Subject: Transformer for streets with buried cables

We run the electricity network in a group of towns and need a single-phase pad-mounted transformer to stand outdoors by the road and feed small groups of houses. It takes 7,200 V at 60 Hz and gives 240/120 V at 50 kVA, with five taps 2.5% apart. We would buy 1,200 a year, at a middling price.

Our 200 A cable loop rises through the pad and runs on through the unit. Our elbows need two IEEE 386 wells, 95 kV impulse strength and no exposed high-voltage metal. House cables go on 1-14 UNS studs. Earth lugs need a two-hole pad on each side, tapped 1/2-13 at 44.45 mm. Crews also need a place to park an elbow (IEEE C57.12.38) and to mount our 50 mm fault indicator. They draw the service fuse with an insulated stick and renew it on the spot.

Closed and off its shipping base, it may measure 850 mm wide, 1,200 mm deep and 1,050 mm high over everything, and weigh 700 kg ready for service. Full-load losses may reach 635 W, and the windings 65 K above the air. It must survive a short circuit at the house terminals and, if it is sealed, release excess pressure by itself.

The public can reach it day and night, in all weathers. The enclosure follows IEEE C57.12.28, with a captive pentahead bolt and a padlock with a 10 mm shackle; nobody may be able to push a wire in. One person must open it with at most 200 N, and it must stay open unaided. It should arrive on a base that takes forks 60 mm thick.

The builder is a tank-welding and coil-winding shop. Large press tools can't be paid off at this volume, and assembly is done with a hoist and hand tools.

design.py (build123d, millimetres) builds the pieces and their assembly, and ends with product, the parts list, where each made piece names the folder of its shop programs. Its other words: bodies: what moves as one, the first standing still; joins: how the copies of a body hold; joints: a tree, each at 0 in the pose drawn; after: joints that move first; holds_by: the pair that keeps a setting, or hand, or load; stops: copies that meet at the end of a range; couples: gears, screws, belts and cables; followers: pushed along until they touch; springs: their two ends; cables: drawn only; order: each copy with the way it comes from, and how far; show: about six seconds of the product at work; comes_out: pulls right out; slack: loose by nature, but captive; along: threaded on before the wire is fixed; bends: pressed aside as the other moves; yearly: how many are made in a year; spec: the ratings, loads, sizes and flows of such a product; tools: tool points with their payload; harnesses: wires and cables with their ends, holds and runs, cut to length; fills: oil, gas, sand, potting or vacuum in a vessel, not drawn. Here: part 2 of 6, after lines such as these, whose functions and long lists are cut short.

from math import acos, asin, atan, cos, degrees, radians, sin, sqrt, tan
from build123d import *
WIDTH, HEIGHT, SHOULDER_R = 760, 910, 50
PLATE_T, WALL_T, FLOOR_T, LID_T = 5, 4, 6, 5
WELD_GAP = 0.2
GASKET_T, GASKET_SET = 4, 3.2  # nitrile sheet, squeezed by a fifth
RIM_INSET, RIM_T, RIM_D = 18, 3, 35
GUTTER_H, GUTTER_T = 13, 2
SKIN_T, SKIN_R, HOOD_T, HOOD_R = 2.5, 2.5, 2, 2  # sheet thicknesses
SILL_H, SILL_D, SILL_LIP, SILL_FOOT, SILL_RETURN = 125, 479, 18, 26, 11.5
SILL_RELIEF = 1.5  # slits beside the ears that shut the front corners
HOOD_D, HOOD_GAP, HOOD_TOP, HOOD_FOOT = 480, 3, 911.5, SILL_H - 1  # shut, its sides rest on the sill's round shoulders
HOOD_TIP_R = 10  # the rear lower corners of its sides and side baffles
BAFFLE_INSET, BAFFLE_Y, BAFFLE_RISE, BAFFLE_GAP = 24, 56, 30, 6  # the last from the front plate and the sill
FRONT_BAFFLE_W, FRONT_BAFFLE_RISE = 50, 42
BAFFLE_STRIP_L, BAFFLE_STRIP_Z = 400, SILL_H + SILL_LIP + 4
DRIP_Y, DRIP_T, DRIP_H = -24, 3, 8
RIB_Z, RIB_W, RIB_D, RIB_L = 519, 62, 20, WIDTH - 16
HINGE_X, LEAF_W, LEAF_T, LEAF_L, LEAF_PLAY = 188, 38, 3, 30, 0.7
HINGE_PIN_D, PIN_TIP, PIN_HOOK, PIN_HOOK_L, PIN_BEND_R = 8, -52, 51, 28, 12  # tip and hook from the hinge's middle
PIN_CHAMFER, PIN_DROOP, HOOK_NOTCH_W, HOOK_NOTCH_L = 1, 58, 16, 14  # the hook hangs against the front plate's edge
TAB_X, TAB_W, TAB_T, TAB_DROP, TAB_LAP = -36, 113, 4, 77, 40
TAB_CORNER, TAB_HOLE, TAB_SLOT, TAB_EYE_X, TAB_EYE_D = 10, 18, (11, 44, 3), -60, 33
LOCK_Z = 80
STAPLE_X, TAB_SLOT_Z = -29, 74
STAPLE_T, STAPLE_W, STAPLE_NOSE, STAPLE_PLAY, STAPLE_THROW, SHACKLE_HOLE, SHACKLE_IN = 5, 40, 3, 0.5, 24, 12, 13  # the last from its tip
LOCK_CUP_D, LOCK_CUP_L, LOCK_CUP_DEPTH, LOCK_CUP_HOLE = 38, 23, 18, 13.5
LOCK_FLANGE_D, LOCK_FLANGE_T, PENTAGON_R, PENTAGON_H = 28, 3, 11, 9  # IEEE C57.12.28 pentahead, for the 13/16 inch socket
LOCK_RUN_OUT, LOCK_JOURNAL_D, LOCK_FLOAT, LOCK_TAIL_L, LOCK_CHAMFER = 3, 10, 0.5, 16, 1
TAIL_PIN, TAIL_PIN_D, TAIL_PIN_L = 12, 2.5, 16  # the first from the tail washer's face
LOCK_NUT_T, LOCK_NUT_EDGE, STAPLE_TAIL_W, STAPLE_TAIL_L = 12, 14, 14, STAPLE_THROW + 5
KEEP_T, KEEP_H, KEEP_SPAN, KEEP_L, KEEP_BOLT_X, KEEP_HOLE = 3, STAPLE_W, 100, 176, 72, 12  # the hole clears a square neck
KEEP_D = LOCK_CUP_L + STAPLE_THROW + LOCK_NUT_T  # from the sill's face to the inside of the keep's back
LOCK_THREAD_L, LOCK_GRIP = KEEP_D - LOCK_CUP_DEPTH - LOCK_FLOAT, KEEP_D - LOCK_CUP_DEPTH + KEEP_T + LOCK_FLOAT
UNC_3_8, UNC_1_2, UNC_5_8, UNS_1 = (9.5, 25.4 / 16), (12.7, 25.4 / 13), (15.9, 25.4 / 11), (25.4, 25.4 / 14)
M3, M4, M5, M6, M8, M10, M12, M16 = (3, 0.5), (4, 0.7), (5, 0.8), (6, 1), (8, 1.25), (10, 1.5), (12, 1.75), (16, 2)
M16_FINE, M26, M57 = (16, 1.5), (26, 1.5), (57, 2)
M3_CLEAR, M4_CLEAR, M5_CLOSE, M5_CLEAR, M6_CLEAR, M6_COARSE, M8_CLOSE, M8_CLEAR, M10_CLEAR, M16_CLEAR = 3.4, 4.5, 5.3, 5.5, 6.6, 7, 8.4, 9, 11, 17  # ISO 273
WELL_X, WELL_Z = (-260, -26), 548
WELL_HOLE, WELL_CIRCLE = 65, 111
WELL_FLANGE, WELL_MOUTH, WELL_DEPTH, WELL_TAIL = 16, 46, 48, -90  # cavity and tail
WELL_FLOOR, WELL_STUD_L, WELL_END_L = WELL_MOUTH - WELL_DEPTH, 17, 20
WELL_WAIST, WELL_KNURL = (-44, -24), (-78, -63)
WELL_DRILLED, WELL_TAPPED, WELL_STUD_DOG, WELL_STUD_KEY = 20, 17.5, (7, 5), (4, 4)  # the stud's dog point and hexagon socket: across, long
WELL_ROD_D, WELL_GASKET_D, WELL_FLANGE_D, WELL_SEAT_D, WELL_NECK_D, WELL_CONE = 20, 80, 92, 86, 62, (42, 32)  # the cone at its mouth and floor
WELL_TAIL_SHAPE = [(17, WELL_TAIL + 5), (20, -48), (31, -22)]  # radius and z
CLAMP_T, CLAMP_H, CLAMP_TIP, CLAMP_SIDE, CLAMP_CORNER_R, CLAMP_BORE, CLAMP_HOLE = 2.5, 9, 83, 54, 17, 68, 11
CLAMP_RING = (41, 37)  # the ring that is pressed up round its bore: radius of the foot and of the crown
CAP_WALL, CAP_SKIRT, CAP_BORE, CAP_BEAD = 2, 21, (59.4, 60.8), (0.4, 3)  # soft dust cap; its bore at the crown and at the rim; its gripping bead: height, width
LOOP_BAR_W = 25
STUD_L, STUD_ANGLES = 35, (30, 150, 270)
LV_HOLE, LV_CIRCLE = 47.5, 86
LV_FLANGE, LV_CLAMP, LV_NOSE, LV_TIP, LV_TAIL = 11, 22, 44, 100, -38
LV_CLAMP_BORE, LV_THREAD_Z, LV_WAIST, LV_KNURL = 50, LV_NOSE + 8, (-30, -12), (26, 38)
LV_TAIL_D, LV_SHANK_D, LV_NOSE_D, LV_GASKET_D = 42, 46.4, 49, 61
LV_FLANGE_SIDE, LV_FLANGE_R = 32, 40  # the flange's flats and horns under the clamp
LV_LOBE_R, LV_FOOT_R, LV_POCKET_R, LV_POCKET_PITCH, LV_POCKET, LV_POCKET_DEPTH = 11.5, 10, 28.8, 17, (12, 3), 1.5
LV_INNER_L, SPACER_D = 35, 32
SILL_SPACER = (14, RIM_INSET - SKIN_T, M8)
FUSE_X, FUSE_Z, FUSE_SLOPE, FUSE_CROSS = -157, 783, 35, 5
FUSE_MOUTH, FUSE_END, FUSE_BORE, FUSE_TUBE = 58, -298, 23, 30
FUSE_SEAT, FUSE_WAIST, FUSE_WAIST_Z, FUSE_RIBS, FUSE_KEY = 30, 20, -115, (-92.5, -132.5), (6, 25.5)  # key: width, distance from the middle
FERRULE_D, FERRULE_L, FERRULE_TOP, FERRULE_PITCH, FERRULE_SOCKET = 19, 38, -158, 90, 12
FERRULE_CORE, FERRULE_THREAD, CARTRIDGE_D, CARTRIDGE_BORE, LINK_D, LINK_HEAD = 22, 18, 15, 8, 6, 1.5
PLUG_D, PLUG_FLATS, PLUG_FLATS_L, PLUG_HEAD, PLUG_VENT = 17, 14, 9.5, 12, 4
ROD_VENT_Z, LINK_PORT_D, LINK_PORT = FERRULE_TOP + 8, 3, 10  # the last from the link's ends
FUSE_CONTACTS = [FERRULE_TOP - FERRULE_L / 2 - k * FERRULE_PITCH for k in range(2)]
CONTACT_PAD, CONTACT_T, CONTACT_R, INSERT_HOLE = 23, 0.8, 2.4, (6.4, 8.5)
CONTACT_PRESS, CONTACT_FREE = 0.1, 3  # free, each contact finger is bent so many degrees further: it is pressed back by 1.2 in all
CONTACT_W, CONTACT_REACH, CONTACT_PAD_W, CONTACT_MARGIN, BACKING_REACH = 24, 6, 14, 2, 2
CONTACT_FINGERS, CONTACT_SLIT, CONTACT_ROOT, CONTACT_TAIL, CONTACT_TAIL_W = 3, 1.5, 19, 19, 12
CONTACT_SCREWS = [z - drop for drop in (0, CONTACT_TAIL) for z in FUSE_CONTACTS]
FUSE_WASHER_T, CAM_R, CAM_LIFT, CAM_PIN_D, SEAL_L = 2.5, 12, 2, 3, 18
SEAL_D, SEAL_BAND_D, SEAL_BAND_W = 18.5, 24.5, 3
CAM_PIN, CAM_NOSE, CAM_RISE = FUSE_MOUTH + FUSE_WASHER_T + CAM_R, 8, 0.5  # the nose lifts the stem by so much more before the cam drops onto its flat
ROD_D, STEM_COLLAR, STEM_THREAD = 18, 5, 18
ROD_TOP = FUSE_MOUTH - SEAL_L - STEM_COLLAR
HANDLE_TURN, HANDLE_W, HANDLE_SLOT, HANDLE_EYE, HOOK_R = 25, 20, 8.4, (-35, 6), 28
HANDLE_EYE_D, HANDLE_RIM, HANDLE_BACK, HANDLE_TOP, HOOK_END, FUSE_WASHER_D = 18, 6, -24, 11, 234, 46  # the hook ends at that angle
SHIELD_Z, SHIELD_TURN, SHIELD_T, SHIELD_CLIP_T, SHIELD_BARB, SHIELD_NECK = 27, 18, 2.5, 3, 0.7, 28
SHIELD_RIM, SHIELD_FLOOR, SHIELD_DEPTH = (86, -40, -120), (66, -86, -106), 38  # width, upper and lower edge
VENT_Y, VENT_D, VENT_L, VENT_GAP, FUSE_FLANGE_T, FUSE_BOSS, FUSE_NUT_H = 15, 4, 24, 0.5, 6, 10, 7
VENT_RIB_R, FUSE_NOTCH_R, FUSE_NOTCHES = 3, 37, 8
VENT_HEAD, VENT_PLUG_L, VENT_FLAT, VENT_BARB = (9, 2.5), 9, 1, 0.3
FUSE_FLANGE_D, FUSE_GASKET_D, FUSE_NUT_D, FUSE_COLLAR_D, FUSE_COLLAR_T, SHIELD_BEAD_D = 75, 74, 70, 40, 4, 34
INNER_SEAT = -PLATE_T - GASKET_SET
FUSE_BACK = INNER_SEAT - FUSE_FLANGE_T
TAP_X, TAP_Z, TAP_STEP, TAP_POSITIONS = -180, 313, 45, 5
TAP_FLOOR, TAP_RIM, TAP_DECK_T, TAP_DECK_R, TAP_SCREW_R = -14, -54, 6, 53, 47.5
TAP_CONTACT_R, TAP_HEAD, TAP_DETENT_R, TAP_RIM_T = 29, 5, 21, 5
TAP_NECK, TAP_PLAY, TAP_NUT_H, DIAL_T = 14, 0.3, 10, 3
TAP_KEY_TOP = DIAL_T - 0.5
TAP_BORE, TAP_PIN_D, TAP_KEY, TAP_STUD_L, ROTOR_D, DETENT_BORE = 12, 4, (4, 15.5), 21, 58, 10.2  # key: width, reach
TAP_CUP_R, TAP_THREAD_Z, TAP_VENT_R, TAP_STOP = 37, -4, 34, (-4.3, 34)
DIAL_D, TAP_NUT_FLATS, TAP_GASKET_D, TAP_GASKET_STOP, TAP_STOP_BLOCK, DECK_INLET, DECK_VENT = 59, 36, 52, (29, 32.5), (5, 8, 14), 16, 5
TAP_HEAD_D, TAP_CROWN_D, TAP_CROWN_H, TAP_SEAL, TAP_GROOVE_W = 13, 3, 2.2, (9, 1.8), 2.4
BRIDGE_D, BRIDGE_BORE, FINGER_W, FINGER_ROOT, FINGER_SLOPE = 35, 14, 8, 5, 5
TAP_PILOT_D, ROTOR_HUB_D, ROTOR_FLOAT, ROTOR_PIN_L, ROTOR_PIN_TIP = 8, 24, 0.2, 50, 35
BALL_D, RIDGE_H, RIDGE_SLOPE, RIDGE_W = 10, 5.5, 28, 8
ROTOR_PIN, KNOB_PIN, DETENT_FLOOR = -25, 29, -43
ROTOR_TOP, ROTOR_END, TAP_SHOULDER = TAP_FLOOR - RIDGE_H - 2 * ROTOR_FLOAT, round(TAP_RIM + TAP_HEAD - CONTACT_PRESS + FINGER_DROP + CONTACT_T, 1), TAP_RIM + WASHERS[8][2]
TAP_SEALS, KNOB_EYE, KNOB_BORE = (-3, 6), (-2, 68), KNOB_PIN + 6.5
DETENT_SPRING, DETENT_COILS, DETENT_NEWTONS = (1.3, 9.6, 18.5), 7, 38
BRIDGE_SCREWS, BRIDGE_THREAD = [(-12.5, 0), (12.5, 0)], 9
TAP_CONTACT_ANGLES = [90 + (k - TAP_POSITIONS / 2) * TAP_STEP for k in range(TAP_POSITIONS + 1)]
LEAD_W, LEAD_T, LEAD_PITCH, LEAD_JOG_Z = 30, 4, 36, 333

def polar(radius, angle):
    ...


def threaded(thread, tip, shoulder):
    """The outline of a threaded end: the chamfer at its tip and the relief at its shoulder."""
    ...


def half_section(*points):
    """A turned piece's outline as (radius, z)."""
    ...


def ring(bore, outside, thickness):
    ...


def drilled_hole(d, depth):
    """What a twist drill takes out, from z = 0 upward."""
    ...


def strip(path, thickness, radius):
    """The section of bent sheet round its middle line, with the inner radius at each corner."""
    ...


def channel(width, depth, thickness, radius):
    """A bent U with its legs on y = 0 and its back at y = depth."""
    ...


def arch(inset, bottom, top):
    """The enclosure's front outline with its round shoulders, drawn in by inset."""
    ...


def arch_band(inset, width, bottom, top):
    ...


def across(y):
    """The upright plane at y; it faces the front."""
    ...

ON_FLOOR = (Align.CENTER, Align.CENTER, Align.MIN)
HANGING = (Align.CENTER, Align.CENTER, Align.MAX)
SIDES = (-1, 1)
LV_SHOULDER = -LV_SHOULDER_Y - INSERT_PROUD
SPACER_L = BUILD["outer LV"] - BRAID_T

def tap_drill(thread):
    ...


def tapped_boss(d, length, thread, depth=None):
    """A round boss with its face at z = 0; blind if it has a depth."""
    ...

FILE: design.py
def make_hood_wrapper():
    with BuildPart() as wrapper:
        extrude(across(-HOOD_GAP) * arch_band(0, HOOD_T, HOOD_FOOT, HOOD_TOP), HOOD_D - HOOD_GAP)
        fillet(wrapper.edges().filter_by(Axis.X).group_by(Axis.Z)[0].group_by(Axis.Y)[-1], HOOD_TIP_R)
        with BuildSketch(Plane.XY.offset(HOOD_TOP)):
            with Locations([(side * (HINGE_X + PIN_HOOK), -HOOD_GAP) for side in SIDES]):
                SlotOverall(2 * HOOK_NOTCH_L, HOOK_NOTCH_W, rotation=90)
        extrude(amount=-HOOD_T, mode=Mode.SUBTRACT)
    return wrapper.part


def make_hood_front():
    with BuildPart() as front:
        extrude(across(HOOD_T - HOOD_D) * arch(HOOD_T + WELD_GAP, HOOD_FOOT, HOOD_TOP), HOOD_T)
    return front.part


def make_hood_rib():
    with BuildPart() as rib:
        extrude(Plane(origin=(0, 0, 0), x_dir=(0, 0, -1), z_dir=(1, 0, 0)) * channel(RIB_W, RIB_D, HOOD_T, HOOD_R), RIB_L / 2, both=True)
    return rib.part


def make_baffle_web():
    with BuildPart() as web:
        extrude(across(-BAFFLE_Y) * arch_band(HOOD_T + WELD_GAP, BAFFLE_INSET - WELD_GAP, SILL_H + BAFFLE_RISE + WELD_GAP, HOOD_TOP), HOOD_T)
    return web.part


def make_baffle_lip():
    """Lies inside the tank's rim."""
    with BuildPart() as lip:
        extrude(across(-BAFFLE_GAP) * arch_band(BAFFLE_INSET, HOOD_T, SILL_H + BAFFLE_RISE + WELD_GAP, HOOD_TOP), BAFFLE_Y - BAFFLE_GAP)
        with Locations((0, 0, HOOD_TOP - SHOULDER_R - 10)):  # shallower over the top, where it swings past the gutter
            Box(WIDTH, 2 * (RIM_D + GUTTER_T + 2), SHOULDER_R, align=ON_FLOOR, mode=Mode.SUBTRACT)
    return lip.part


def make_drip_bar():
    """Hangs from the roof into the gutter, below the top of its lip: water that creeps along the roof drops off, and a wire finds no straight way."""
    with BuildPart() as bar:
        Box(WIDTH - 2 * SHOULDER_R, DRIP_T, DRIP_H, align=(Align.CENTER, Align.MAX, Align.MAX))
    return bar.part


def make_right_baffle():
    """With the hood's side it makes a groove for the sill's lip; its leg runs on inside the tank's rim."""
    leg, top = WIDTH / 2 - BAFFLE_INSET - HOOD_T / 2, SILL_H + BAFFLE_RISE - HOOD_T / 2
    with BuildPart() as baffle:
        section = strip([(WIDTH / 2 - HOOD_T, top), (leg, top), (leg, SILL_H + BAFFLE_GAP)], HOOD_T, HOOD_R)
        extrude(across(-BAFFLE_GAP) * section, HOOD_D - HOOD_T - WELD_GAP - BAFFLE_GAP)
        with Locations((WIDTH / 2, 0, top - 2 * HOOD_T)):
            Box(4 * BAFFLE_INSET, 2 * (BAFFLE_Y - BAFFLE_GAP), BAFFLE_RISE, align=ON_FLOOR, mode=Mode.SUBTRACT)
        with Locations((leg, -HOOD_D, SILL_H + SILL_LIP + 2)):
            Box(2 * HOOD_T, 2 * FRONT_BAFFLE_W, SILL_LIP, align=HANGING, mode=Mode.SUBTRACT)
        fillet(baffle.edges().filter_by(Axis.X).group_by(Axis.Z)[0].sort_by(Axis.Y)[-1], HOOD_TIP_R)
    return baffle.part


def make_left_baffle():
    with BuildPart() as baffle:
        mirror(make_right_baffle(), Plane.YZ)
    return baffle.part


def make_front_baffle():
    root, top = HOOD_T - HOOD_D, SILL_H + FRONT_BAFFLE_RISE - HOOD_T / 2
    with BuildPart() as baffle:
        section = strip([(root, top), (root + FRONT_BAFFLE_W, top), (root + FRONT_BAFFLE_W, SILL_H + SILL_LIP - 2)], HOOD_T, HOOD_R)
        extrude(Plane.YZ * section, WIDTH / 2 - BAFFLE_INSET - HOOD_T - 0.5, both=True)
    return baffle.part


def make_baffle_strip():
    """Closes the front baffle into a box behind the lock tab, which spreads a pull on the tab."""
    with BuildPart() as closer:
        Box(BAFFLE_STRIP_L, FRONT_BAFFLE_W - HOOD_T / 2, HOOD_T, align=(Align.CENTER, Align.MIN, Align.MIN))
    return closer.part


def make_lock_tab():
    with BuildPart() as tab:
        with BuildSketch(across(-HOOD_D)) as outline:
            with Locations((TAB_X, SILL_H - TAB_DROP)):
                Rectangle(TAB_W, TAB_DROP + TAB_LAP, align=(Align.CENTER, Align.MIN))
            chamfer(outline.vertices().group_by(Axis.Y)[0], TAB_CORNER)
            with Locations((TAB_EYE_X, LOCK_Z)):
                Circle(TAB_EYE_D / 2, mode=Mode.SUBTRACT)
            with Locations((0, LOCK_Z)):
                Circle(TAB_HOLE / 2, mode=Mode.SUBTRACT)
            with Locations((STAPLE_X, TAB_SLOT_Z)):
                RectangleRounded(*TAB_SLOT, mode=Mode.SUBTRACT)
        extrude(amount=TAB_T)
    return tab.part


# Sill and lock

def sill_path():
    """The middle line of the sill's section as (inset, height): foot, wall, ledge and lip."""
    half, lip = SKIN_T / 2, RIM_INSET + RIM_T - SKIN_T / 2
    return [(SILL_FOOT, half), (half, half), (half, SILL_H - half), (lip, SILL_H - half), (lip, SILL_H + SILL_LIP - half)]


def make_right_sill():
    with BuildPart() as sill:
        section = strip([(WIDTH / 2 - inset, z) for inset, z in sill_path()], SKIN_T, SKIN_R)
        extrude(across(-1) * section, SILL_D - SKIN_T - 1)
        with Locations((WIDTH / 2 - RIM_INSET + 3, 0, SILL_H)):
            Box(20, 2 * (RIM_D + 3), 3 * SILL_LIP, align=(Align.MAX, Align.CENTER, Align.CENTER), mode=Mode.SUBTRACT)
        with Locations((WIDTH / 2 - RIM_INSET + 3, -SILL_D, SILL_H)):
            Box(20, 2 * 8, 3 * SILL_LIP, align=(Align.MAX, Align.CENTER, Align.CENTER), mode=Mode.SUBTRACT)
    return sill.part


def make_left_sill():
    with BuildPart() as sill:
        mirror(make_right_sill(), Plane.YZ)
    return sill.part


def make_front_sill():
    """Its foot and ledge run between those of the sides; ears of its wall cover the sides' ends, so that no wire can be pushed in."""
    path = [*sill_path(), (RIM_INSET + RIM_T - SILL_RETURN, SILL_H + SILL_LIP - SKIN_T / 2)]
    bend, foot, ledge = SKIN_T + SKIN_R + 1.5, SILL_FOOT + WELD_GAP, RIM_INSET + RIM_T + WELD_GAP
    with BuildPart() as sill:
        extrude(Plane.YZ * strip([(inset - SILL_D, z) for inset, z in path], SKIN_T, SKIN_R), WIDTH / 2, both=True)
        with BuildSketch(across(-SILL_D)):
            with Locations([(side * WIDTH / 2, 0) for side in SIDES]):
                Rectangle(2 * foot, 2 * bend)
                Rectangle(2 * bend, 2 * SILL_H)
            with Locations([(side * WIDTH / 2, SILL_H - bend) for side in SIDES]):
                Rectangle(2 * ledge, 2 * SILL_LIP, align=(Align.CENTER, Align.MIN))
            with Locations((TAB_EYE_X, LOCK_Z)):
                Circle(LOCK_CUP_D / 2 + WELD_GAP)
            with Locations((STAPLE_X, TAB_SLOT_Z)):
                Rectangle(STAPLE_T + 2 * STAPLE_PLAY, STAPLE_W + 2 * STAPLE_PLAY)
            with Locations([(TAB_X + side * KEEP_BOLT_X, LOCK_Z) for side in SIDES]):
                Rectangle(M8_CLEAR, M8_CLEAR)
        extrude(amount=-2 * SILL_FOOT, mode=Mode.SUBTRACT)
        with BuildSketch(across(-SILL_D)) as ears:
            with Locations((WIDTH / 2, SILL_H / 2)):
                Rectangle(foot - SILL_RELIEF, SILL_H / 2, align=Align.MAX)
                Rectangle(ledge - SILL_RELIEF, HOOD_FOOT - 1 - SILL_H / 2, align=(Align.MAX, Align.MIN))
            fillet([ears.vertices().sort_by_distance((WIDTH, z))[0] for z in (-WIDTH, WIDTH)], SKIN_T + SKIN_R)
            mirror(about=Plane.YZ)
        extrude(amount=-SKIN_T)
    return sill.part


def make_sill_spacer():
    return tapped_boss(*SILL_SPACER)


def make_staple():
    """Slides in the sill and, by its tail, in the keep. Run out through the hood's tab it holds the hood down; its hole takes a padlock only when the bolt is home."""
    length = KEEP_D + STAPLE_NOSE
    with BuildPart() as staple:
        with BuildSketch(Plane.YZ) as outline:
            Rectangle(STAPLE_W, length, align=(Align.CENTER, Align.MIN))
            Rectangle(STAPLE_TAIL_W, STAPLE_TAIL_L, align=(Align.CENTER, Align.MAX))
            chamfer(outline.vertices().group_by(Axis.Y)[-1], STAPLE_NOSE)
            with Locations((0, length - SHACKLE_IN)):
                Circle(SHACKLE_HOLE / 2, mode=Mode.SUBTRACT)
        extrude(amount=STAPLE_T / 2, both=True)
    return staple.part


def make_lock_cup():
    """Flush in the sill, behind the eye of the hood's tab: only a socket reaches the bolt's head in it."""
    with BuildPart() as cup:
        Cylinder(LOCK_CUP_D / 2, LOCK_CUP_L, align=HANGING)
        chamfer(cup.edges().filter_by(GeomType.CIRCLE).sort_by(Axis.Z)[-1], 0.3)
        CounterBoreHole(LOCK_CUP_HOLE / 2, TAB_EYE_D / 2, LOCK_CUP_DEPTH)
    return cup.part


def make_lock_nut():
    """Welded to the staple's side, which keeps it from turning; the bolt draws it forward until it is tight on the cup."""
    with BuildPart() as nut:
        with BuildSketch() as outline:
            with Locations((-LOCK_NUT_EDGE, TAB_SLOT_Z - LOCK_Z)):
                Rectangle(LOCK_NUT_EDGE + STAPLE_X - STAPLE_T / 2 - TAB_EYE_X, STAPLE_W, align=(Align.MIN, Align.CENTER))
            fillet(outline.vertices().group_by(Axis.X)[0], 3)
        extrude(amount=LOCK_NUT_T)
        Hole(UNC_1_2[0] / 2)
    return nut.part


def make_lock_keep():
    """A hat behind the sill: it bears the tails of the bolt and the staple, and stops the nut."""
    foot, back = -SKIN_T - KEEP_T / 2, -KEEP_D - KEEP_T / 2
    half = [(KEEP_L / 2, foot), (KEEP_SPAN / 2, foot), (KEEP_SPAN / 2, back)]
    with BuildPart() as keep:
        extrude(Plane.XZ * strip([*half, *[(-x, z) for x, z in half[::-1]]], KEEP_T, KEEP_T), KEEP_H / 2, both=True)
        with Locations([(side * KEEP_BOLT_X, LOCK_Z - TAB_SLOT_Z) for side in SIDES]):
            Hole(KEEP_HOLE / 2)
        with Locations((TAB_EYE_X - TAB_X, LOCK_Z - TAB_SLOT_Z)):
            Hole(LOCK_JOURNAL_D / 2 + LOCK_FLOAT)
        with Locations((STAPLE_X - TAB_X, 0, back)):
            Box(STAPLE_T + 2 * STAPLE_PLAY, STAPLE_TAIL_W + 2 * STAPLE_PLAY, KEEP_T, mode=Mode.SUBTRACT)
    return keep.part


def make_lock_bolt():
    """Captive: it only turns, between its flange in the cup and the pinned nut on its tail behind the keep, which takes the thrust at the release stop."""
    r, shank, journal, end = LOCK_FLANGE_D / 2, UNC_1_2[0] / 2, LOCK_JOURNAL_D / 2, -LOCK_GRIP - LOCK_TAIL_L
    with BuildPart() as bolt:
        revolve(half_section((0, end), (journal - LOCK_CHAMFER, end), (journal, end + LOCK_CHAMFER), (journal, -LOCK_THREAD_L), (shank, shank - journal - LOCK_THREAD_L),
                             (shank, 0), (r - 0.5, 0), (r, 0.5), (r, LOCK_FLANGE_T - 1), (r - 1, LOCK_FLANGE_T), (0, LOCK_FLANGE_T)), Axis.Z)
        with BuildSketch(Plane.XY.offset(LOCK_FLANGE_T)):
            RegularPolygon(PENTAGON_R, 5, rotation=90)
        extrude(amount=PENTAGON_H)
        with Locations(Plane((0, 0, -LOCK_GRIP - TAIL_PIN), z_dir=(0, 1, 0))):
            Hole(TAIL_PIN_D / 2)
    return bolt.part


# Bushings

def waist(r, low, high):
    return [(r, low), (r - 2.5, low + 5), (r - 2.5, high - 5), (r, high)]


def make_well_gasket():
    return ring(WELL_HOLE, WELL_GASKET_D, GASKET_T)


def make_well_conductor(tapped=True):
    """The load-break insert seats on its face, which carries the current; the waist and a knurl key it in the resin."""
    r, end = WELL_ROD_D / 2, WELL_TAIL - WELL_END_L
    with BuildPart() as conductor:
        revolve(half_section((0, end), *threaded(M10, end, WELL_TAIL), (r - 0.5, WELL_TAIL), (r, WELL_TAIL + 0.5), *waist(r, *WELL_WAIST),
                             (r, WELL_FLOOR), (0, WELL_FLOOR)), Axis.Z)
        if tapped:
            with Locations((0, 0, WELL_FLOOR)):
                CounterBoreHole(tap_drill(UNC_3_8) / 2, UNC_3_8[0] / 2, WELL_TAPPED, WELL_DRILLED)
    return conductor.part


def make_well_stud():
    """IEEE 386 removable stud, 3/8-16 from end to end; it is tightened onto its dog point, and changed from outside the tank."""
    (dog, dog_l), (key, key_l), r = WELL_STUD_DOG, WELL_STUD_KEY, UNC_3_8[0] / 2
    bevel, foot = r - dog / 2, dog_l - WELL_DRILLED
    with BuildPart() as stud:
        revolve(half_section((0, -WELL_DRILLED), (dog / 2, -WELL_DRILLED), (dog / 2, foot), (r, foot + bevel), (r, WELL_STUD_L - bevel), (dog / 2, WELL_STUD_L),
                             (0, WELL_STUD_L)), Axis.Z)
        with BuildSketch(Plane.XY.offset(WELL_STUD_L)):
            RegularPolygon(key / 2, 6, major_radius=False)
        extrude(amount=-key_l, mode=Mode.SUBTRACT)
        with Locations(Plane((0, 0, WELL_STUD_L), z_dir=(0, 0, -1))):
            add(drilled_hole(key + 0.1, key_l + 1.5), mode=Mode.SUBTRACT)
    return stud.part


def make_bushing_well():
    """A semiconducting coat on its neck and flange is the shield that the insert's jacket meets; the clamp earths it."""
    seat, flange, neck, mouth, floor = (d / 2 for d in (WELL_SEAT_D, WELL_FLANGE_D, WELL_NECK_D, *WELL_CONE))
    with BuildPart() as well:  # the rim of its flange stands on the plate and stops the gasket's squeeze
        revolve(half_section((0, WELL_TAIL_SHAPE[0][1]), *WELL_TAIL_SHAPE, (WELL_HOLE / 2 - 0.5, GASKET_SET), (seat - 0.5, GASKET_SET), (seat, 0), (flange, 0),
                             (flange - 0.5, WELL_FLANGE), (neck, WELL_FLANGE), (neck - 1, WELL_MOUTH), (mouth, WELL_MOUTH), (floor, WELL_FLOOR), (0, WELL_FLOOR)), Axis.Z)
        fillet(well.edges().filter_by(GeomType.CIRCLE).group_by(Axis.Z)[-1], 1.5)
        add(make_well_conductor(tapped=False), mode=Mode.SUBTRACT)
    return well.part


def clamp_outline(inset):
    with BuildSketch() as outline:
        with BuildLine():
            for angle in STUD_ANGLES:
                ThreePointArc(polar(CLAMP_TIP, angle), polar(CLAMP_SIDE, angle + 60), polar(CLAMP_TIP, angle + 120))
        make_face()
        fillet(outline.vertices(), CLAMP_CORNER_R)
        if inset:
            offset(amount=-inset)
    return outline.sketch


def clamp_dish(inset, height=CLAMP_H):
    foot, crown = (r + inset * tan(atan(CLAMP_T / (CLAMP_RING[0] - CLAMP_RING[1])) / 2) for r in CLAMP_RING)
    with BuildPart() as dish:
        extrude(Pos(0, 0, inset) * clamp_outline(inset), height)
        fillet(dish.edges().group_by(Axis.Z)[0], 3 * CLAMP_T - inset)
        with BuildSketch(Plane.XZ) as ring:
            Polygon((0, -1), (foot + CLAMP_T, -1), (foot + CLAMP_T, inset), (foot, inset), (crown, inset + CLAMP_T), (0, inset + CLAMP_T), align=None)
            fillet(ring.vertices().sort_by_distance((foot, inset))[0], 2 * CLAMP_T - inset)
            fillet(ring.vertices().sort_by_distance((crown, inset + CLAMP_T))[0], CLAMP_T + inset)
        revolve(axis=Axis.Z, mode=Mode.SUBTRACT)
    return dish.part


def make_well_clamp():
    with BuildPart() as clamp:
        add(clamp_dish(0))
        add(clamp_dish(CLAMP_T), mode=Mode.SUBTRACT)
        Hole(CLAMP_BORE / 2)
        with Locations([polar(WELL_CIRCLE / 2, angle) for angle in STUD_ANGLES]):
            Hole(CLAMP_HOLE / 2)
    return clamp.part


def make_dust_cap():
    (crown, rim), (bead_h, bead_w) = (d / 2 for d in CAP_BORE), CAP_BEAD
    with BuildPart() as cap:
        revolve(half_section((0, 0), (crown, 0), (rim - 0.1, bead_w - CAP_SKIRT), (rim - bead_h, bead_w / 2 - CAP_SKIRT), (rim, -CAP_SKIRT),
                             (rim + CAP_WALL, -CAP_SKIRT), (crown + CAP_WALL - 0.05, CAP_WALL), (0, CAP_WALL)), Axis.Z)
        fillet(cap.edges().filter_by(GeomType.CIRCLE).sort_by(Axis.Z)[-2], CAP_WALL / 2)
        fillet(cap.edges().filter_by(GeomType.CIRCLE).sort_by(Axis.Z)[-1], 1.5 * CAP_WALL)
    return cap.part


def make_loop_bar():
    span = WELL_X[1] - WELL_X[0]
    with BuildPart() as bar:
        with BuildSketch():
            SlotCenterToCenter(span, LOOP_BAR_W)
            with GridLocations(span, 0, 2, 1):
                Circle(M10_CLEAR / 2, mode=Mode.SUBTRACT)
            Circle(M6_CLEAR / 2, mode=Mode.SUBTRACT)
        extrude(amount=LEAD_T)
    return bar.part


def make_lv_gasket():
    return ring(LV_HOLE, LV_GASKET_D, GASKET_T)


def make_lv_stud():
    """The waist and a knurl key it in the resin."""
    r, end = UNS_1[0] / 2, LV_SHOULDER - LV_INNER_L
    with BuildPart() as stud:
        revolve(half_section((0, end), *threaded(M16, end, LV_SHOULDER), (r - 0.3, LV_SHOULDER), (r, LV_SHOULDER + 0.3), *waist(r, *LV_WAIST),
                             (r, LV_TIP - 1.5), (r - 1.5, LV_TIP), (0, LV_TIP)), Axis.Z)
    return stud.part


def make_lead_spacer():
    """On X2, whose leads lie further back by the outer winding's build."""
    return ring(M16_CLEAR, SPACER_D, SPACER_L)


def make_lv_bushing():
    """Its three-sided flange is notched round the clamp's feet, which keep it from turning."""
    tail, shank, nose = (d / 2 for d in (LV_TAIL_D, LV_SHANK_D, LV_NOSE_D))
    with BuildPart() as bushing:
        revolve(half_section((0, LV_TAIL), (tail, LV_TAIL), (shank, GASKET_SET), (nose, LV_FLANGE), (nose - 1, LV_NOSE), (0, LV_NOSE)), Axis.Z)
        fillet(bushing.edges().filter_by(GeomType.CIRCLE).sort_by(Axis.Z)[-1], 5)
        with BuildSketch(Plane.XY.offset(GASKET_SET)) as flange:
            RegularPolygon(LV_FLANGE_SIDE, 3, major_radius=False, rotation=STUD_ANGLES[0])
            Circle(LV_FLANGE_R, mode=Mode.INTERSECT)
            with PolarLocations(LV_CIRCLE / 2, 3, STUD_ANGLES[0]):
                Circle(LV_FOOT_R, mode=Mode.SUBTRACT)
            fillet(flange.vertices(), 1)
        extrude(amount=LV_FLANGE - GASKET_SET, taper=2)
        add(make_lv_stud(), mode=Mode.SUBTRACT)
    return bushing.part


def make_lv_clamp():
    """Its three feet stop the gasket's squeeze."""
    studs = [polar(LV_CIRCLE / 2, angle) for angle in STUD_ANGLES]
    with BuildPart() as clamp:
        with BuildSketch(Plane.XY.offset(LV_FLANGE)) as outline:
            RegularPolygon(LV_CIRCLE / 2 + 2 * LV_LOBE_R, 3, rotation=STUD_ANGLES[0])
            fillet(outline.vertices(), LV_LOBE_R)
        extrude(amount=LV_CLAMP - LV_FLANGE, taper=2)
        with Locations(studs):
            Cone(LV_FOOT_R - 0.5, LV_FOOT_R, LV_FLANGE, align=ON_FLOOR)
            Cone(CLAMP_HOLE / 2 + 0.3, CLAMP_HOLE / 2 - 0.1, LV_CLAMP, align=ON_FLOOR, mode=Mode.SUBTRACT)
        Cone(LV_CLAMP_BORE / 2 + 0.6, LV_CLAMP_BORE / 2, LV_CLAMP, align=ON_FLOOR, mode=Mode.SUBTRACT)
        with BuildSketch(Plane.XY.offset(LV_CLAMP)):
            with PolarLocations(LV_POCKET_R, 3, STUD_ANGLES[0] + 60):
                with GridLocations(0, LV_POCKET_PITCH, 1, 3):
                    SlotOverall(*LV_POCKET, rotation=90)
        extrude(amount=-LV_POCKET_DEPTH, mode=Mode.SUBTRACT)
    return clamp.part


# Bayonet fuse; housing and holder are built along the bore

WALL_NORMAL = Vector(0, -sin(radians(FUSE_SLOPE)), cos(radians(FUSE_SLOPE)))
FUSE_WALL = Plane(origin=WALL_NORMAL * -FUSE_CROSS, x_dir=(1, 0, 0), z_dir=WALL_NORMAL)


def fuse_bore():
    """A plain seat for the holder's seal; from there and from the lower end it narrows to a waist."""
    return half_section((0, FUSE_END), (FUSE_BORE / 2 + 0.2, FUSE_END), (FUSE_WAIST / 2, FUSE_WAIST_Z), (FUSE_BORE / 2, FUSE_SEAT), (FUSE_BORE / 2, FUSE_MOUTH - 2),
                        (FUSE_BORE / 2 + 1, FUSE_MOUTH), (0, FUSE_MOUTH))


def fuse_flange():
    """Its faces are slightly conical, so that they leave the mould."""
    boss, rim = M57[0] / 2, FUSE_FLANGE_D / 2
    with BuildPart() as flange:
        revolve(half_section((0, FUSE_BACK - 1), (rim - 1, FUSE_BACK + 1), (rim, INNER_SEAT - 0.3), (boss, INNER_SEAT), (boss, FUSE_BOSS), (0, FUSE_BOSS + 1.5)), Axis.Z)
        with Locations((0, VENT_Y, FUSE_BACK)):  # the vent plug's seat
            Cone(7, 5, 1, align=HANGING, mode=Mode.SUBTRACT)
    return flange.part


def shield_key(play=0):
    """Under the housing's tube; it keeps the drip shield from turning."""
    root = 1 - FUSE_TUBE / 2
    with BuildSketch() as key:
        Polygon((-2.4 - play, root), (-1.1 - play, root - 2.8 - play), (1.1 + play, root - 2.8 - play), (2.4 + play, root), align=None)
    return key.sketch


def make_fuse_housing(drilled=True):
    tube, collar, seat = FUSE_TUBE / 2, FUSE_COLLAR_D / 2, SHIELD_Z - SHIELD_CLIP_T / 2
    beads = [*[(z, collar, FUSE_COLLAR_T) for z in FUSE_RIBS],  # creepage ribs
             *[(seat + side * (SHIELD_CLIP_T + 0.2), SHIELD_BEAD_D / 2, SHIELD_CLIP_T) for side in SIDES]]  # the drip shield's seat
    with BuildPart() as housing:
        with Locations(FUSE_WALL):
            add(fuse_flange())
        with BuildSketch(Plane(FUSE_WALL.from_local_coords((FUSE_KEY[1], 0, -PLATE_T - 0.5)), x_dir=WALL_NORMAL, z_dir=(1, 0, 0))):
            Rectangle(2 * FUSE_BOSS, FUSE_KEY[0], align=(Align.MIN, Align.CENTER))
        extrude(amount=4, mode=Mode.SUBTRACT)
        revolve(half_section((0, FUSE_END), (tube, FUSE_END), (tube, FUSE_MOUTH - 2 * FUSE_COLLAR_T), (collar, FUSE_MOUTH - FUSE_COLLAR_T),
                             (collar, FUSE_MOUTH), (0, FUSE_MOUTH)), Axis.Z)
        for z, r, root in beads:
            revolve(half_section((tube, z - root / 2), (r, z - root / 3), (r, z + root / 3), (tube, z + root / 2)), Axis.Z)
        extrude(Pos(0, 0, seat) * shield_key(), SHIELD_CLIP_T, both=True)
        with Locations([(side * tube, -0.15, seat) for side in SIDES]):  # ledges for the drip shield's barbs
            Box(2 * SHIELD_BARB, tube, SHIELD_CLIP_T + 0.2, align=(Align.CENTER, Align.MIN, Align.CENTER), mode=Mode.SUBTRACT)
        for z in FUSE_CONTACTS:
            with BuildSketch(Plane.YZ):  # the contact's pad
                with Locations((0, z + (CONTACT_W - CONTACT_TAIL_W) / 4 - CONTACT_TAIL / 2)):
                    Rectangle(CONTACT_PAD, (CONTACT_W + CONTACT_TAIL_W) / 2 + CONTACT_TAIL + CONTACT_MARGIN, align=(Align.MIN, Align.CENTER))
            extrude(amount=CONTACT_PAD_W / 2, both=True, taper=0.6)
            for side in SIDES:  # windows for the contact's fingers and the oil
                with BuildSketch(Plane.YZ.offset(side * FUSE_TUBE)):
                    with Locations((0, z)):
                        Rectangle(2 * FUSE_TUBE, CONTACT_W + 2 * CONTACT_MARGIN)
                extrude(amount=side * (CONTACT_PAD_W / 2 - FUSE_TUBE), taper=2, mode=Mode.SUBTRACT)
        revolve(fuse_bore(), Axis.Z, mode=Mode.SUBTRACT)
        if drilled:
            with Locations([Plane((0, CONTACT_PAD, z), z_dir=(0, -1, 0)) for z in CONTACT_SCREWS]):
                add(drilled_hole(*INSERT_HOLE), mode=Mode.SUBTRACT)
            with Locations(FUSE_WALL.offset(FUSE_BACK).location * Pos(0, VENT_Y)):
                add(drilled_hole(VENT_D, VENT_L), mode=Mode.SUBTRACT)
    return housing.part


def make_vent_plug():
    """Its barb grips the hole. Ribs hold its head off the seat: that gap and its flat pass gas, while oil only drips."""
    shank, head, top = VENT_D / 2 + 0.04, VENT_HEAD[0] / 2, -VENT_HEAD[1]
    with BuildPart() as plug:
        revolve(half_section((0, top), (head - 1, top), (head, top + 1), (head, -VENT_GAP), (shank, -VENT_GAP), (shank, VENT_PLUG_L / 4),
                             (shank + VENT_BARB, VENT_PLUG_L / 3), (shank - 0.25, VENT_PLUG_L), (0, VENT_PLUG_L)), Axis.Z)
        with BuildSketch(Plane.XZ.offset(-VENT_FLAT)):
            Rectangle(2 * VENT_D, VENT_PLUG_L + 1, align=(Align.CENTER, Align.MIN))
            Rectangle(2 * VENT_D, 2 * VENT_GAP)
        extrude(amount=-VENT_D, mode=Mode.SUBTRACT)
        with PolarLocations(VENT_RIB_R, 3, STUD_ANGLES[0]):
            Box(2.4, 1, VENT_GAP, align=HANGING)
    return plug.part


def make_fuse_gasket():
    return ring(M57[0] + 1, FUSE_GASKET_D, GASKET_T)


def make_fuse_nut():
    """Drawn up two fifths of a turn from touching, it squeezes the gasket by a fifth."""
    with BuildPart() as nut:
        Cone(FUSE_NUT_D / 2 + 0.2, FUSE_NUT_D / 2, FUSE_NUT_H, align=ON_FLOOR)
        Hole(M57[0] / 2)
        with PolarLocations(FUSE_NOTCH_R, FUSE_NOTCHES, 180 / FUSE_NOTCHES):
            Cone(4.3, 4.5, FUSE_NUT_H, align=ON_FLOOR, mode=Mode.SUBTRACT)
    return nut.part


def drip_tray():
    with BuildPart() as tray:
        for z, (width, upper, lower) in ((0, SHIELD_RIM), (-SHIELD_DEPTH, SHIELD_FLOOR)):
            with BuildSketch(Plane.XY.offset(z)):
                with Locations((0, (upper + lower) / 2)):
                    Rectangle(width, upper - lower)
        loft()
        fillet(tray.edges().group_by(Axis.Z)[1], 5)
    return tray.part


def shield_jaws():
    """The room in the drip shield's clip: a half round with the key's notch, two barbs and their lead-in."""
    tube, barb = FUSE_TUBE / 2, FUSE_TUBE / 2 - SHIELD_BARB + 0.05
    half = [(barb, 0), (barb, 5), (tube + 1, 13), (FUSE_TUBE, 13), (FUSE_TUBE, FUSE_TUBE)]
    with BuildSketch() as room:
        Circle(tube)
        Rectangle(2 * FUSE_TUBE, FUSE_TUBE, align=(Align.CENTER, Align.MIN), mode=Mode.SUBTRACT)
        Polygon(*half, *[(-x, y) for x, y in half[::-1]], align=None)
        add(shield_key(0.2))
    return room.sketch


def make_drip_shield():
    """A tray under the fuse's mouth; its clip snaps onto the housing's tube."""
    neck = [(SHIELD_NECK / 2, 0), (SHIELD_NECK / 2, -27), (SHIELD_NECK / 2 + 6, SHIELD_RIM[1] + 3), (34, SHIELD_RIM[1] + 3), (38, SHIELD_RIM[1] - 4)]
    with BuildPart() as shield:
        add(drip_tray())
        offset(amount=-SHIELD_T, openings=shield.faces().sort_by(Axis.Z)[-1])
        with BuildSketch():
            Circle(FUSE_TUBE / 2 + 9)
            Polygon(*[(-x, y) for x, y in neck], *neck[::-1], align=None)
            add(shield_jaws(), rotation=-SHIELD_TURN, mode=Mode.SUBTRACT)
            with Locations((0, SHIELD_RIM[2])):  # an upright land for the mould's gate
                Rectangle(10, 2, align=(Align.CENTER, Align.MIN))
        extrude(amount=-SHIELD_CLIP_T)
    return shield.part


def finger_clip(layer, reach):
    """A U slit into fingers that stand a little inside the ferrule; layer: how many others lie inside it."""
    out = (layer + 0.5) * CONTACT_T
    x, back = FERRULE_D / 2 - CONTACT_PRESS + out, CONTACT_PAD + out
    with BuildPart() as clip:
        extrude(strip([(-x, -reach), (-x, back), (x, back), (x, -reach)], CONTACT_T, CONTACT_R + layer * CONTACT_T), CONTACT_W / 2, both=True)
        with BuildSketch(Plane.YZ):
            with GridLocations(0, (CONTACT_W + CONTACT_SLIT) / CONTACT_FINGERS, 1, CONTACT_FINGERS - 1):
                SlotOverall(2 * CONTACT_ROOT, CONTACT_SLIT)
        extrude(amount=FERRULE_D, both=True, mode=Mode.SUBTRACT)
        with Locations(Plane((0, back, 0), z_dir=(0, 1, 0))):
            Hole(M5_CLOSE / 2)
    return clip.part


def make_fuse_contact():
    """Six fingers share the current, each pressed on with 18 N; the lead's lug lies on its tail."""
    with BuildPart() as contact:
        add(finger_clip(0, CONTACT_REACH))
        with BuildSketch(across(CONTACT_PAD)):
            with Locations((0, -CONTACT_TAIL)):
                Circle(CONTACT_TAIL_W / 2)
                Rectangle(CONTACT_TAIL_W, CONTACT_TAIL - CONTACT_W / 2, align=(Align.CENTER, Align.MIN))
                Circle(M5_CLOSE / 2, mode=Mode.SUBTRACT)
        extrude(amount=-CONTACT_T)
    return contact.part


def make_contact_spring():
    """Backs each finger of a contact, and keeps its force in hot oil."""
    return finger_clip(1, BACKING_REACH)

def make_holder_rod():
    """Its drilled end lets air and the arc's gas out of the cartridge, under the oil."""
    r, end = ROD_D / 2, FERRULE_TOP - FERRULE_THREAD + 1
    with BuildPart() as rod:
        revolve(half_section((0, end), *threaded(M12, end, FERRULE_TOP), (r - 0.5, FERRULE_TOP), (r, FERRULE_TOP + 0.5), (r, ROD_TOP - 0.5), (r - 0.5, ROD_TOP),
                             (0, ROD_TOP)), Axis.Z)
        with Locations((0, 0, ROD_TOP)):
            Hole(M8[0] / 2, STEM_THREAD + 2)
            Hole(tap_drill(M8) / 2, STEM_THREAD + 6)
        with Locations((0, 0, end)):
            add(drilled_hole(PLUG_VENT, ROD_VENT_Z + PLUG_VENT - end), mode=Mode.SUBTRACT)
        with Locations(Plane((0, 0, ROD_VENT_Z), z_dir=(0, 1, 0))):
            Hole(LINK_PORT_D / 2)
    return rod.part


def make_holder_seal():
    """The latched cam shortens it by a tenth, so that its band swells against the bore; it then fills five sixths of its room."""
    bore, r, band, middle = (M8[0] - 0.4) / 2, SEAL_D / 2, SEAL_BAND_D / 2, SEAL_L / 2
    with BuildPart() as seal:  # it stands in the holder at its free size
        revolve(half_section((bore, 0), (r, 0), (r, middle - SEAL_BAND_W), (band, middle), (band, middle + SEAL_BAND_W), (r, middle + 2 * SEAL_BAND_W),
                             (r, SEAL_L + CAM_LIFT), (bore, SEAL_L + CAM_LIFT)), Axis.Z)
    return seal.part


def make_holder_washer():
    return ring(M8_CLOSE, FUSE_WASHER_D, FUSE_WASHER_T)


def make_holder_stem():
    """Its collar guides the holder in the housing and squeezes the seal against the washer."""
    r, collar, end, top = M8[0] / 2, FUSE_BORE / 2 - 0.2, ROD_TOP - STEM_THREAD, CAM_PIN + 3.6
    with BuildPart() as stem:
        revolve(half_section((0, end), *threaded(M8, end, ROD_TOP), (ROD_D / 2, ROD_TOP), (collar, ROD_TOP + 3), (collar, ROD_TOP + STEM_COLLAR),
                             (r, ROD_TOP + STEM_COLLAR), (r, CAM_PIN), (1.5, top), (0, top)), Axis.Z)
        with Locations(Plane((0, 0, CAM_PIN), z_dir=(0, 1, 0))):
            Hole(CAM_PIN_D / 2)
    return stem.part


def handle_slot(reach):
    """Takes the stem; its two walls stop the handle."""
    with BuildPart() as slot:
        with BuildSketch(Plane.XZ):
            Polygon((-HANDLE_SLOT / 2, -reach), (reach, -reach), (reach, 4), (-HANDLE_SLOT / 2, 4), align=None)
        extrude(amount=HANDLE_SLOT / 2, both=True)
        fillet(slot.edges(), 1)
    return slot.part


def make_fuse_handle(drilled=True):
    """Eye, cam and hook round the pin: latched, the cam lies past its centre and squeezes the seal, and the hook lies under the housing's shoulder."""
    with BuildPart() as handle:
        with BuildSketch(Plane.XZ):
            Circle(HOOK_R + HANDLE_RIM)
            Circle(HOOK_R, mode=Mode.SUBTRACT)
            Polygon((0, 0), (-2 * HOOK_R, 0), polar(2 * HOOK_R, HOOK_END), align=None, mode=Mode.INTERSECT)
            with Locations(HANDLE_EYE):
                Circle(HANDLE_EYE_D / 2 + HANDLE_RIM)
        extrude(amount=HANDLE_W / 4, both=True)
        with BuildSketch(Plane.XZ) as cam:
            Polygon((HANDLE_BACK, -CAM_R), (CAM_R - CAM_LIFT, -CAM_R), (CAM_R - CAM_LIFT, HANDLE_TOP), (HANDLE_BACK, HANDLE_TOP), align=None)
            fillet(cam.vertices().group_by(Axis.Y)[0].sort_by(Axis.X)[-1], CAM_NOSE)
            fillet(cam.vertices().group_by(Axis.Y)[-1], 5)
        extrude(amount=HANDLE_W / 2, both=True)
        fillet([edge for edge in handle.edges() if edge.is_interior], 0.8)
        add(handle_slot(CAM_R + 3), mode=Mode.SUBTRACT)
        with BuildSketch(Plane.XZ):
            if drilled:
                Circle((CAM_PIN_D + 0.1) / 2)
            with Locations(HANDLE_EYE):
                Circle(HANDLE_EYE_D / 2)
        extrude(amount=HANDLE_W / 2, both=True, mode=Mode.SUBTRACT)
    return handle.part


def make_ferrule():
    r, core, web, socket = FERRULE_D / 2, tap_drill(M12) / 2, FERRULE_SOCKET - FERRULE_L, CARTRIDGE_D / 2 + 0.05
    with BuildPart() as ferrule:
        revolve(half_section((M12[0] / 2, 0), (M12[0] / 2, -FERRULE_THREAD), (core, -FERRULE_THREAD), (core, -FERRULE_CORE), (LINK_D / 2, -FERRULE_CORE),
                             (LINK_D / 2, web), (socket, web), (socket, -FERRULE_L), (socket + 0.4, -FERRULE_L), (r, 5 - FERRULE_L), (r, -4), (PLUG_D / 2, 0)), Axis.Z)
    return ferrule.part


def make_cartridge_tube():
    return ring(CARTRIDGE_BORE, CARTRIDGE_D, FERRULE_PITCH - FERRULE_L + 2 * FERRULE_SOCKET)


def make_fuse_link():
    """A tube that the oil fills round its element. The plug clamps its flare in the lower ferrule; its sprung tip presses in the upper one."""
    r, tube, tip = LINK_D / 2, LINK_D / 2 - 0.3, FERRULE_PITCH + FERRULE_L - 2 * FERRULE_CORE
    with BuildPart() as link:  # the tip is drawn at the size of its bore and the element is left out
        revolve(half_section((0, -LINK_HEAD), (4.8, -LINK_HEAD), (4.8, 0), (tube, 0), (tube, tip - 8), (r, tip - 6), (r, tip - 1), (tube, tip), (0, tip)), Axis.Z)
        Hole(PLUG_VENT / 2)
        with Locations([Plane((0, 0, z), z_dir=(0, 1, 0)) for z in (LINK_PORT, tip - LINK_PORT)]):
            Hole(LINK_PORT_D / 2)
    return link.part


def make_cartridge_plug():
    nose, head = FERRULE_CORE - LINK_HEAD, -0.5
    with BuildPart() as plug:
        revolve(half_section((0, -PLUG_HEAD), (4, -PLUG_HEAD), (PLUG_D / 2, -PLUG_HEAD / 2), (PLUG_D / 2, head), *threaded(M12, FERRULE_THREAD - 1, head)[::-1],
                             (4.5, nose), (0, nose)), Axis.Z)
        Hole(PLUG_VENT / 2)
        with Locations([(side * (PLUG_FLATS / 2 + 2), 0, PLUG_FLATS_L - PLUG_HEAD) for side in SIDES]):
            Box(4, FERRULE_D, PLUG_HEAD, align=HANGING, mode=Mode.SUBTRACT)
    return plug.part


# Tap changer

def detent_ring():
    """Ridges whose flanks meet at each position, so that the balls find no rest between two taps."""
    foot, inner, outer = RIDGE_H / tan(radians(RIDGE_SLOPE)), TAP_DETENT_R - RIDGE_W / 2, TAP_DETENT_R + RIDGE_W / 2
    with BuildPart() as ridges:
        with BuildSketch(*[Plane.YZ.rotated((0, 0, angle + TAP_STEP / 2)) for angle in range(0, 360, TAP_STEP)]):
            Polygon((-foot, 0), (0, -RIDGE_H), (foot, 0), align=None)
        extrude(amount=TAP_CUP_R)
        revolve(half_section((inner - 0.3, 0), (inner, -RIDGE_H - 1), (outer, -RIDGE_H - 1), (outer + 0.3, 0)), Axis.Z, mode=Mode.INTERSECT)
    return ridges.part


def make_tap_body(bore=TAP_BORE):
    inner, outer = TAP_GASKET_STOP
    with BuildPart() as body:
        revolve(half_section((bore / 2, TAP_NECK), (TAP_BORE / 2, TAP_FLOOR + 1.5), (TAP_BORE / 2 + 0.7, TAP_FLOOR), (TAP_CUP_R - 1, TAP_FLOOR), (TAP_CUP_R, TAP_RIM),
                             (TAP_DECK_R, TAP_RIM), (TAP_DECK_R - 0.2, TAP_RIM + TAP_RIM_T), (TAP_CUP_R + 5, TAP_RIM + TAP_RIM_T), (TAP_CUP_R + 4, INNER_SEAT),
                             (M26[0] / 2 + 0.2, INNER_SEAT), (M26[0] / 2, 0), (M26[0] / 2, TAP_NECK)), Axis.Z)
        revolve(half_section((inner, INNER_SEAT), (outer, INNER_SEAT), (outer - 0.3, -PLATE_T), (inner + 0.3, -PLATE_T)), Axis.Z)  # stops the gasket's squeeze
        with BuildSketch(Plane.XY.offset(INNER_SEAT)):  # key, for the plate and the dial
            with Locations((0, -TAP_KEY[1])):
                Rectangle(TAP_KEY[0], 4, align=(Align.CENTER, Align.MIN))
        extrude(amount=TAP_KEY_TOP - INNER_SEAT, taper=1)
        with BuildSketch(Plane.XY.offset(TAP_FLOOR)):  # end stops for the rotor's pin
            with Locations([(TAP_STOP[0], side * TAP_STOP[1]) for side in SIDES]):
                Rectangle(*TAP_STOP_BLOCK[:2])
        extrude(amount=-TAP_STOP_BLOCK[2], taper=1)
        with Locations((0, 0, TAP_FLOOR)):
            add(detent_ring())
        with Locations([(*polar(TAP_SCREW_R, angle), TAP_RIM) for angle in STUD_ANGLES]):
            Cone(M4_CLEAR / 2, M4_CLEAR / 2 + 0.1, TAP_RIM_T, align=ON_FLOOR, mode=Mode.SUBTRACT)
    return body.part


def make_tap_gasket():
    return ring(2 * TAP_KEY[1] + 2, TAP_GASKET_D, GASKET_T)


def make_tap_deck():
    with BuildPart() as deck:
        Cylinder(TAP_DECK_R, TAP_DECK_T, align=HANGING)
        Hole(TAP_PILOT_D / 2 + 0.1)
        with Locations([polar(TAP_CONTACT_R, angle) for angle in TAP_CONTACT_ANGLES]):
            Hole(M5_CLOSE / 2)
        with Locations([polar(TAP_SCREW_R, angle) for angle in STUD_ANGLES]):
            Hole(M4_CLEAR / 2)
        with Locations((0, -TAP_CONTACT_R)):  # lets the oil in
            Hole(DECK_INLET / 2)
        with Locations((0, TAP_VENT_R)):  # lets the air out
            Hole(DECK_VENT / 2)
    return deck.part


def make_tap_contact():
    r, head = M5[0] / 2, TAP_HEAD_D / 2
    with BuildPart() as contact:
        revolve(half_section((0, -TAP_STUD_L), (r - 0.6, -TAP_STUD_L), (r, 0.6 - TAP_STUD_L), (r, 0), (head, 0), (head, TAP_HEAD - TAP_CROWN_H),
                             (TAP_CROWN_D / 2, TAP_HEAD), (0, TAP_HEAD)), Axis.Z)
    return contact.part


def make_tap_shaft():
    """The detent's springs hold its shoulder on the deck's thrust washer, which sets the fingers' pressure."""
    r, pilot, end, top = (TAP_BORE - 0.08) / 2, TAP_PILOT_D / 2, TAP_RIM - TAP_DECK_T - 2, KNOB_PIN + 6
    with BuildPart() as shaft:
        revolve(half_section((0, end), (pilot, end), (pilot, TAP_SHOULDER), (r, TAP_SHOULDER), (r, top), (0, top)), Axis.Z)
        ends = shaft.edges().filter_by(GeomType.CIRCLE).sort_by(Axis.Z)
        chamfer([ends[0], ends[-1]], 0.8)
        with Locations([(0, 0, z - TAP_GROOVE_W / 2) for z in TAP_SEALS]):
            add(ring(TAP_SEAL[0], TAP_BORE + 2, TAP_GROOVE_W), mode=Mode.SUBTRACT)
        with Locations([Plane((0, 0, z), z_dir=(1, 0, 0)) for z in (ROTOR_PIN, KNOB_PIN)]):
            Hole(TAP_PIN_D / 2)
    return shaft.part


def make_tap_rotor():
    """Pulled outward, its hub meets the body before the fingers have lost a fifth of their bend."""
    r, hub, top = ROTOR_D / 2, ROTOR_HUB_D / 2, TAP_FLOOR - ROTOR_FLOAT
    with BuildPart() as rotor:
        revolve(half_section((0, ROTOR_END), (r, ROTOR_END), (r, ROTOR_TOP), (hub, ROTOR_TOP), (hub, top), (0, top)), Axis.Z)
        Hole(TAP_BORE / 2)
        with Locations([(0, side * TAP_DETENT_R, TAP_FLOOR) for side in SIDES]):
            Hole(DETENT_BORE / 2, TAP_FLOOR - DETENT_FLOOR)
        with Locations(Plane((0, 0, ROTOR_PIN), z_dir=(1, 0, 0))):
            Hole(TAP_PIN_D / 2)
        with Locations([(x, y, ROTOR_END) for x, y in BRIDGE_SCREWS]):
            Cylinder(M3[0] / 2, BRIDGE_THREAD, align=ON_FLOOR, mode=Mode.SUBTRACT)
            Cylinder(tap_drill(M3) / 2, BRIDGE_THREAD + 2, align=ON_FLOOR, mode=Mode.SUBTRACT)
    return rotor.part


def make_tap_bridge():
    """A horseshoe whose two spring fingers lean toward the deck and join neighbouring contacts, each with 17 N."""
    (x, y), inner, outer, half, middle = polar(TAP_CONTACT_R, 90 - TAP_STEP / 2), BRIDGE_BORE / 2, BRIDGE_D / 2, FINGER_W / 2, -CONTACT_T / 2
    reach, drop = polar(BRIDGE_D, -FINGER_SLOPE)
    with BuildPart() as bridge:
        extrude(Plane.YZ * strip([(-BRIDGE_D, middle), (FINGER_ROOT, middle), (FINGER_ROOT + reach, middle + drop)], CONTACT_T, CONTACT_R), BRIDGE_D, both=True)
        with BuildSketch():
            Circle(outer)
            Circle(inner, mode=Mode.SUBTRACT)
            Rectangle(BRIDGE_D, outer, align=(Align.CENTER, Align.MIN), mode=Mode.SUBTRACT)
            Polygon((inner, 0), (outer, 0), (outer, FINGER_ROOT + 1), (x + half, y + half / 2), (x + half / 2, y + half), (x - half / 2, y + half), (inner, y + half / 2),
                    align=None)
            mirror(about=Plane.YZ)
            with Locations(BRIDGE_SCREWS):
                Circle(M3_CLEAR / 2, mode=Mode.SUBTRACT)
        extrude(amount=outer, both=True, mode=Mode.INTERSECT)
    return bridge.part


def coil_spring(wire, outer, fitted):
    return ring(outer - 2 * wire, outer, fitted)  # coils of spring-hard wire, drawn as a tube


def make_detent_spring():
    return coil_spring(*DETENT_SPRING)


def make_tap_nut():
    with BuildPart() as nut:
        with BuildSketch() as outline:
            RegularPolygon(TAP_NUT_FLATS / 2, 6, major_radius=False)
            fillet(outline.vertices(), 3)
        extrude(amount=TAP_NUT_H, taper=1)
        Hole(M26[0] / 2)
    return nut.part
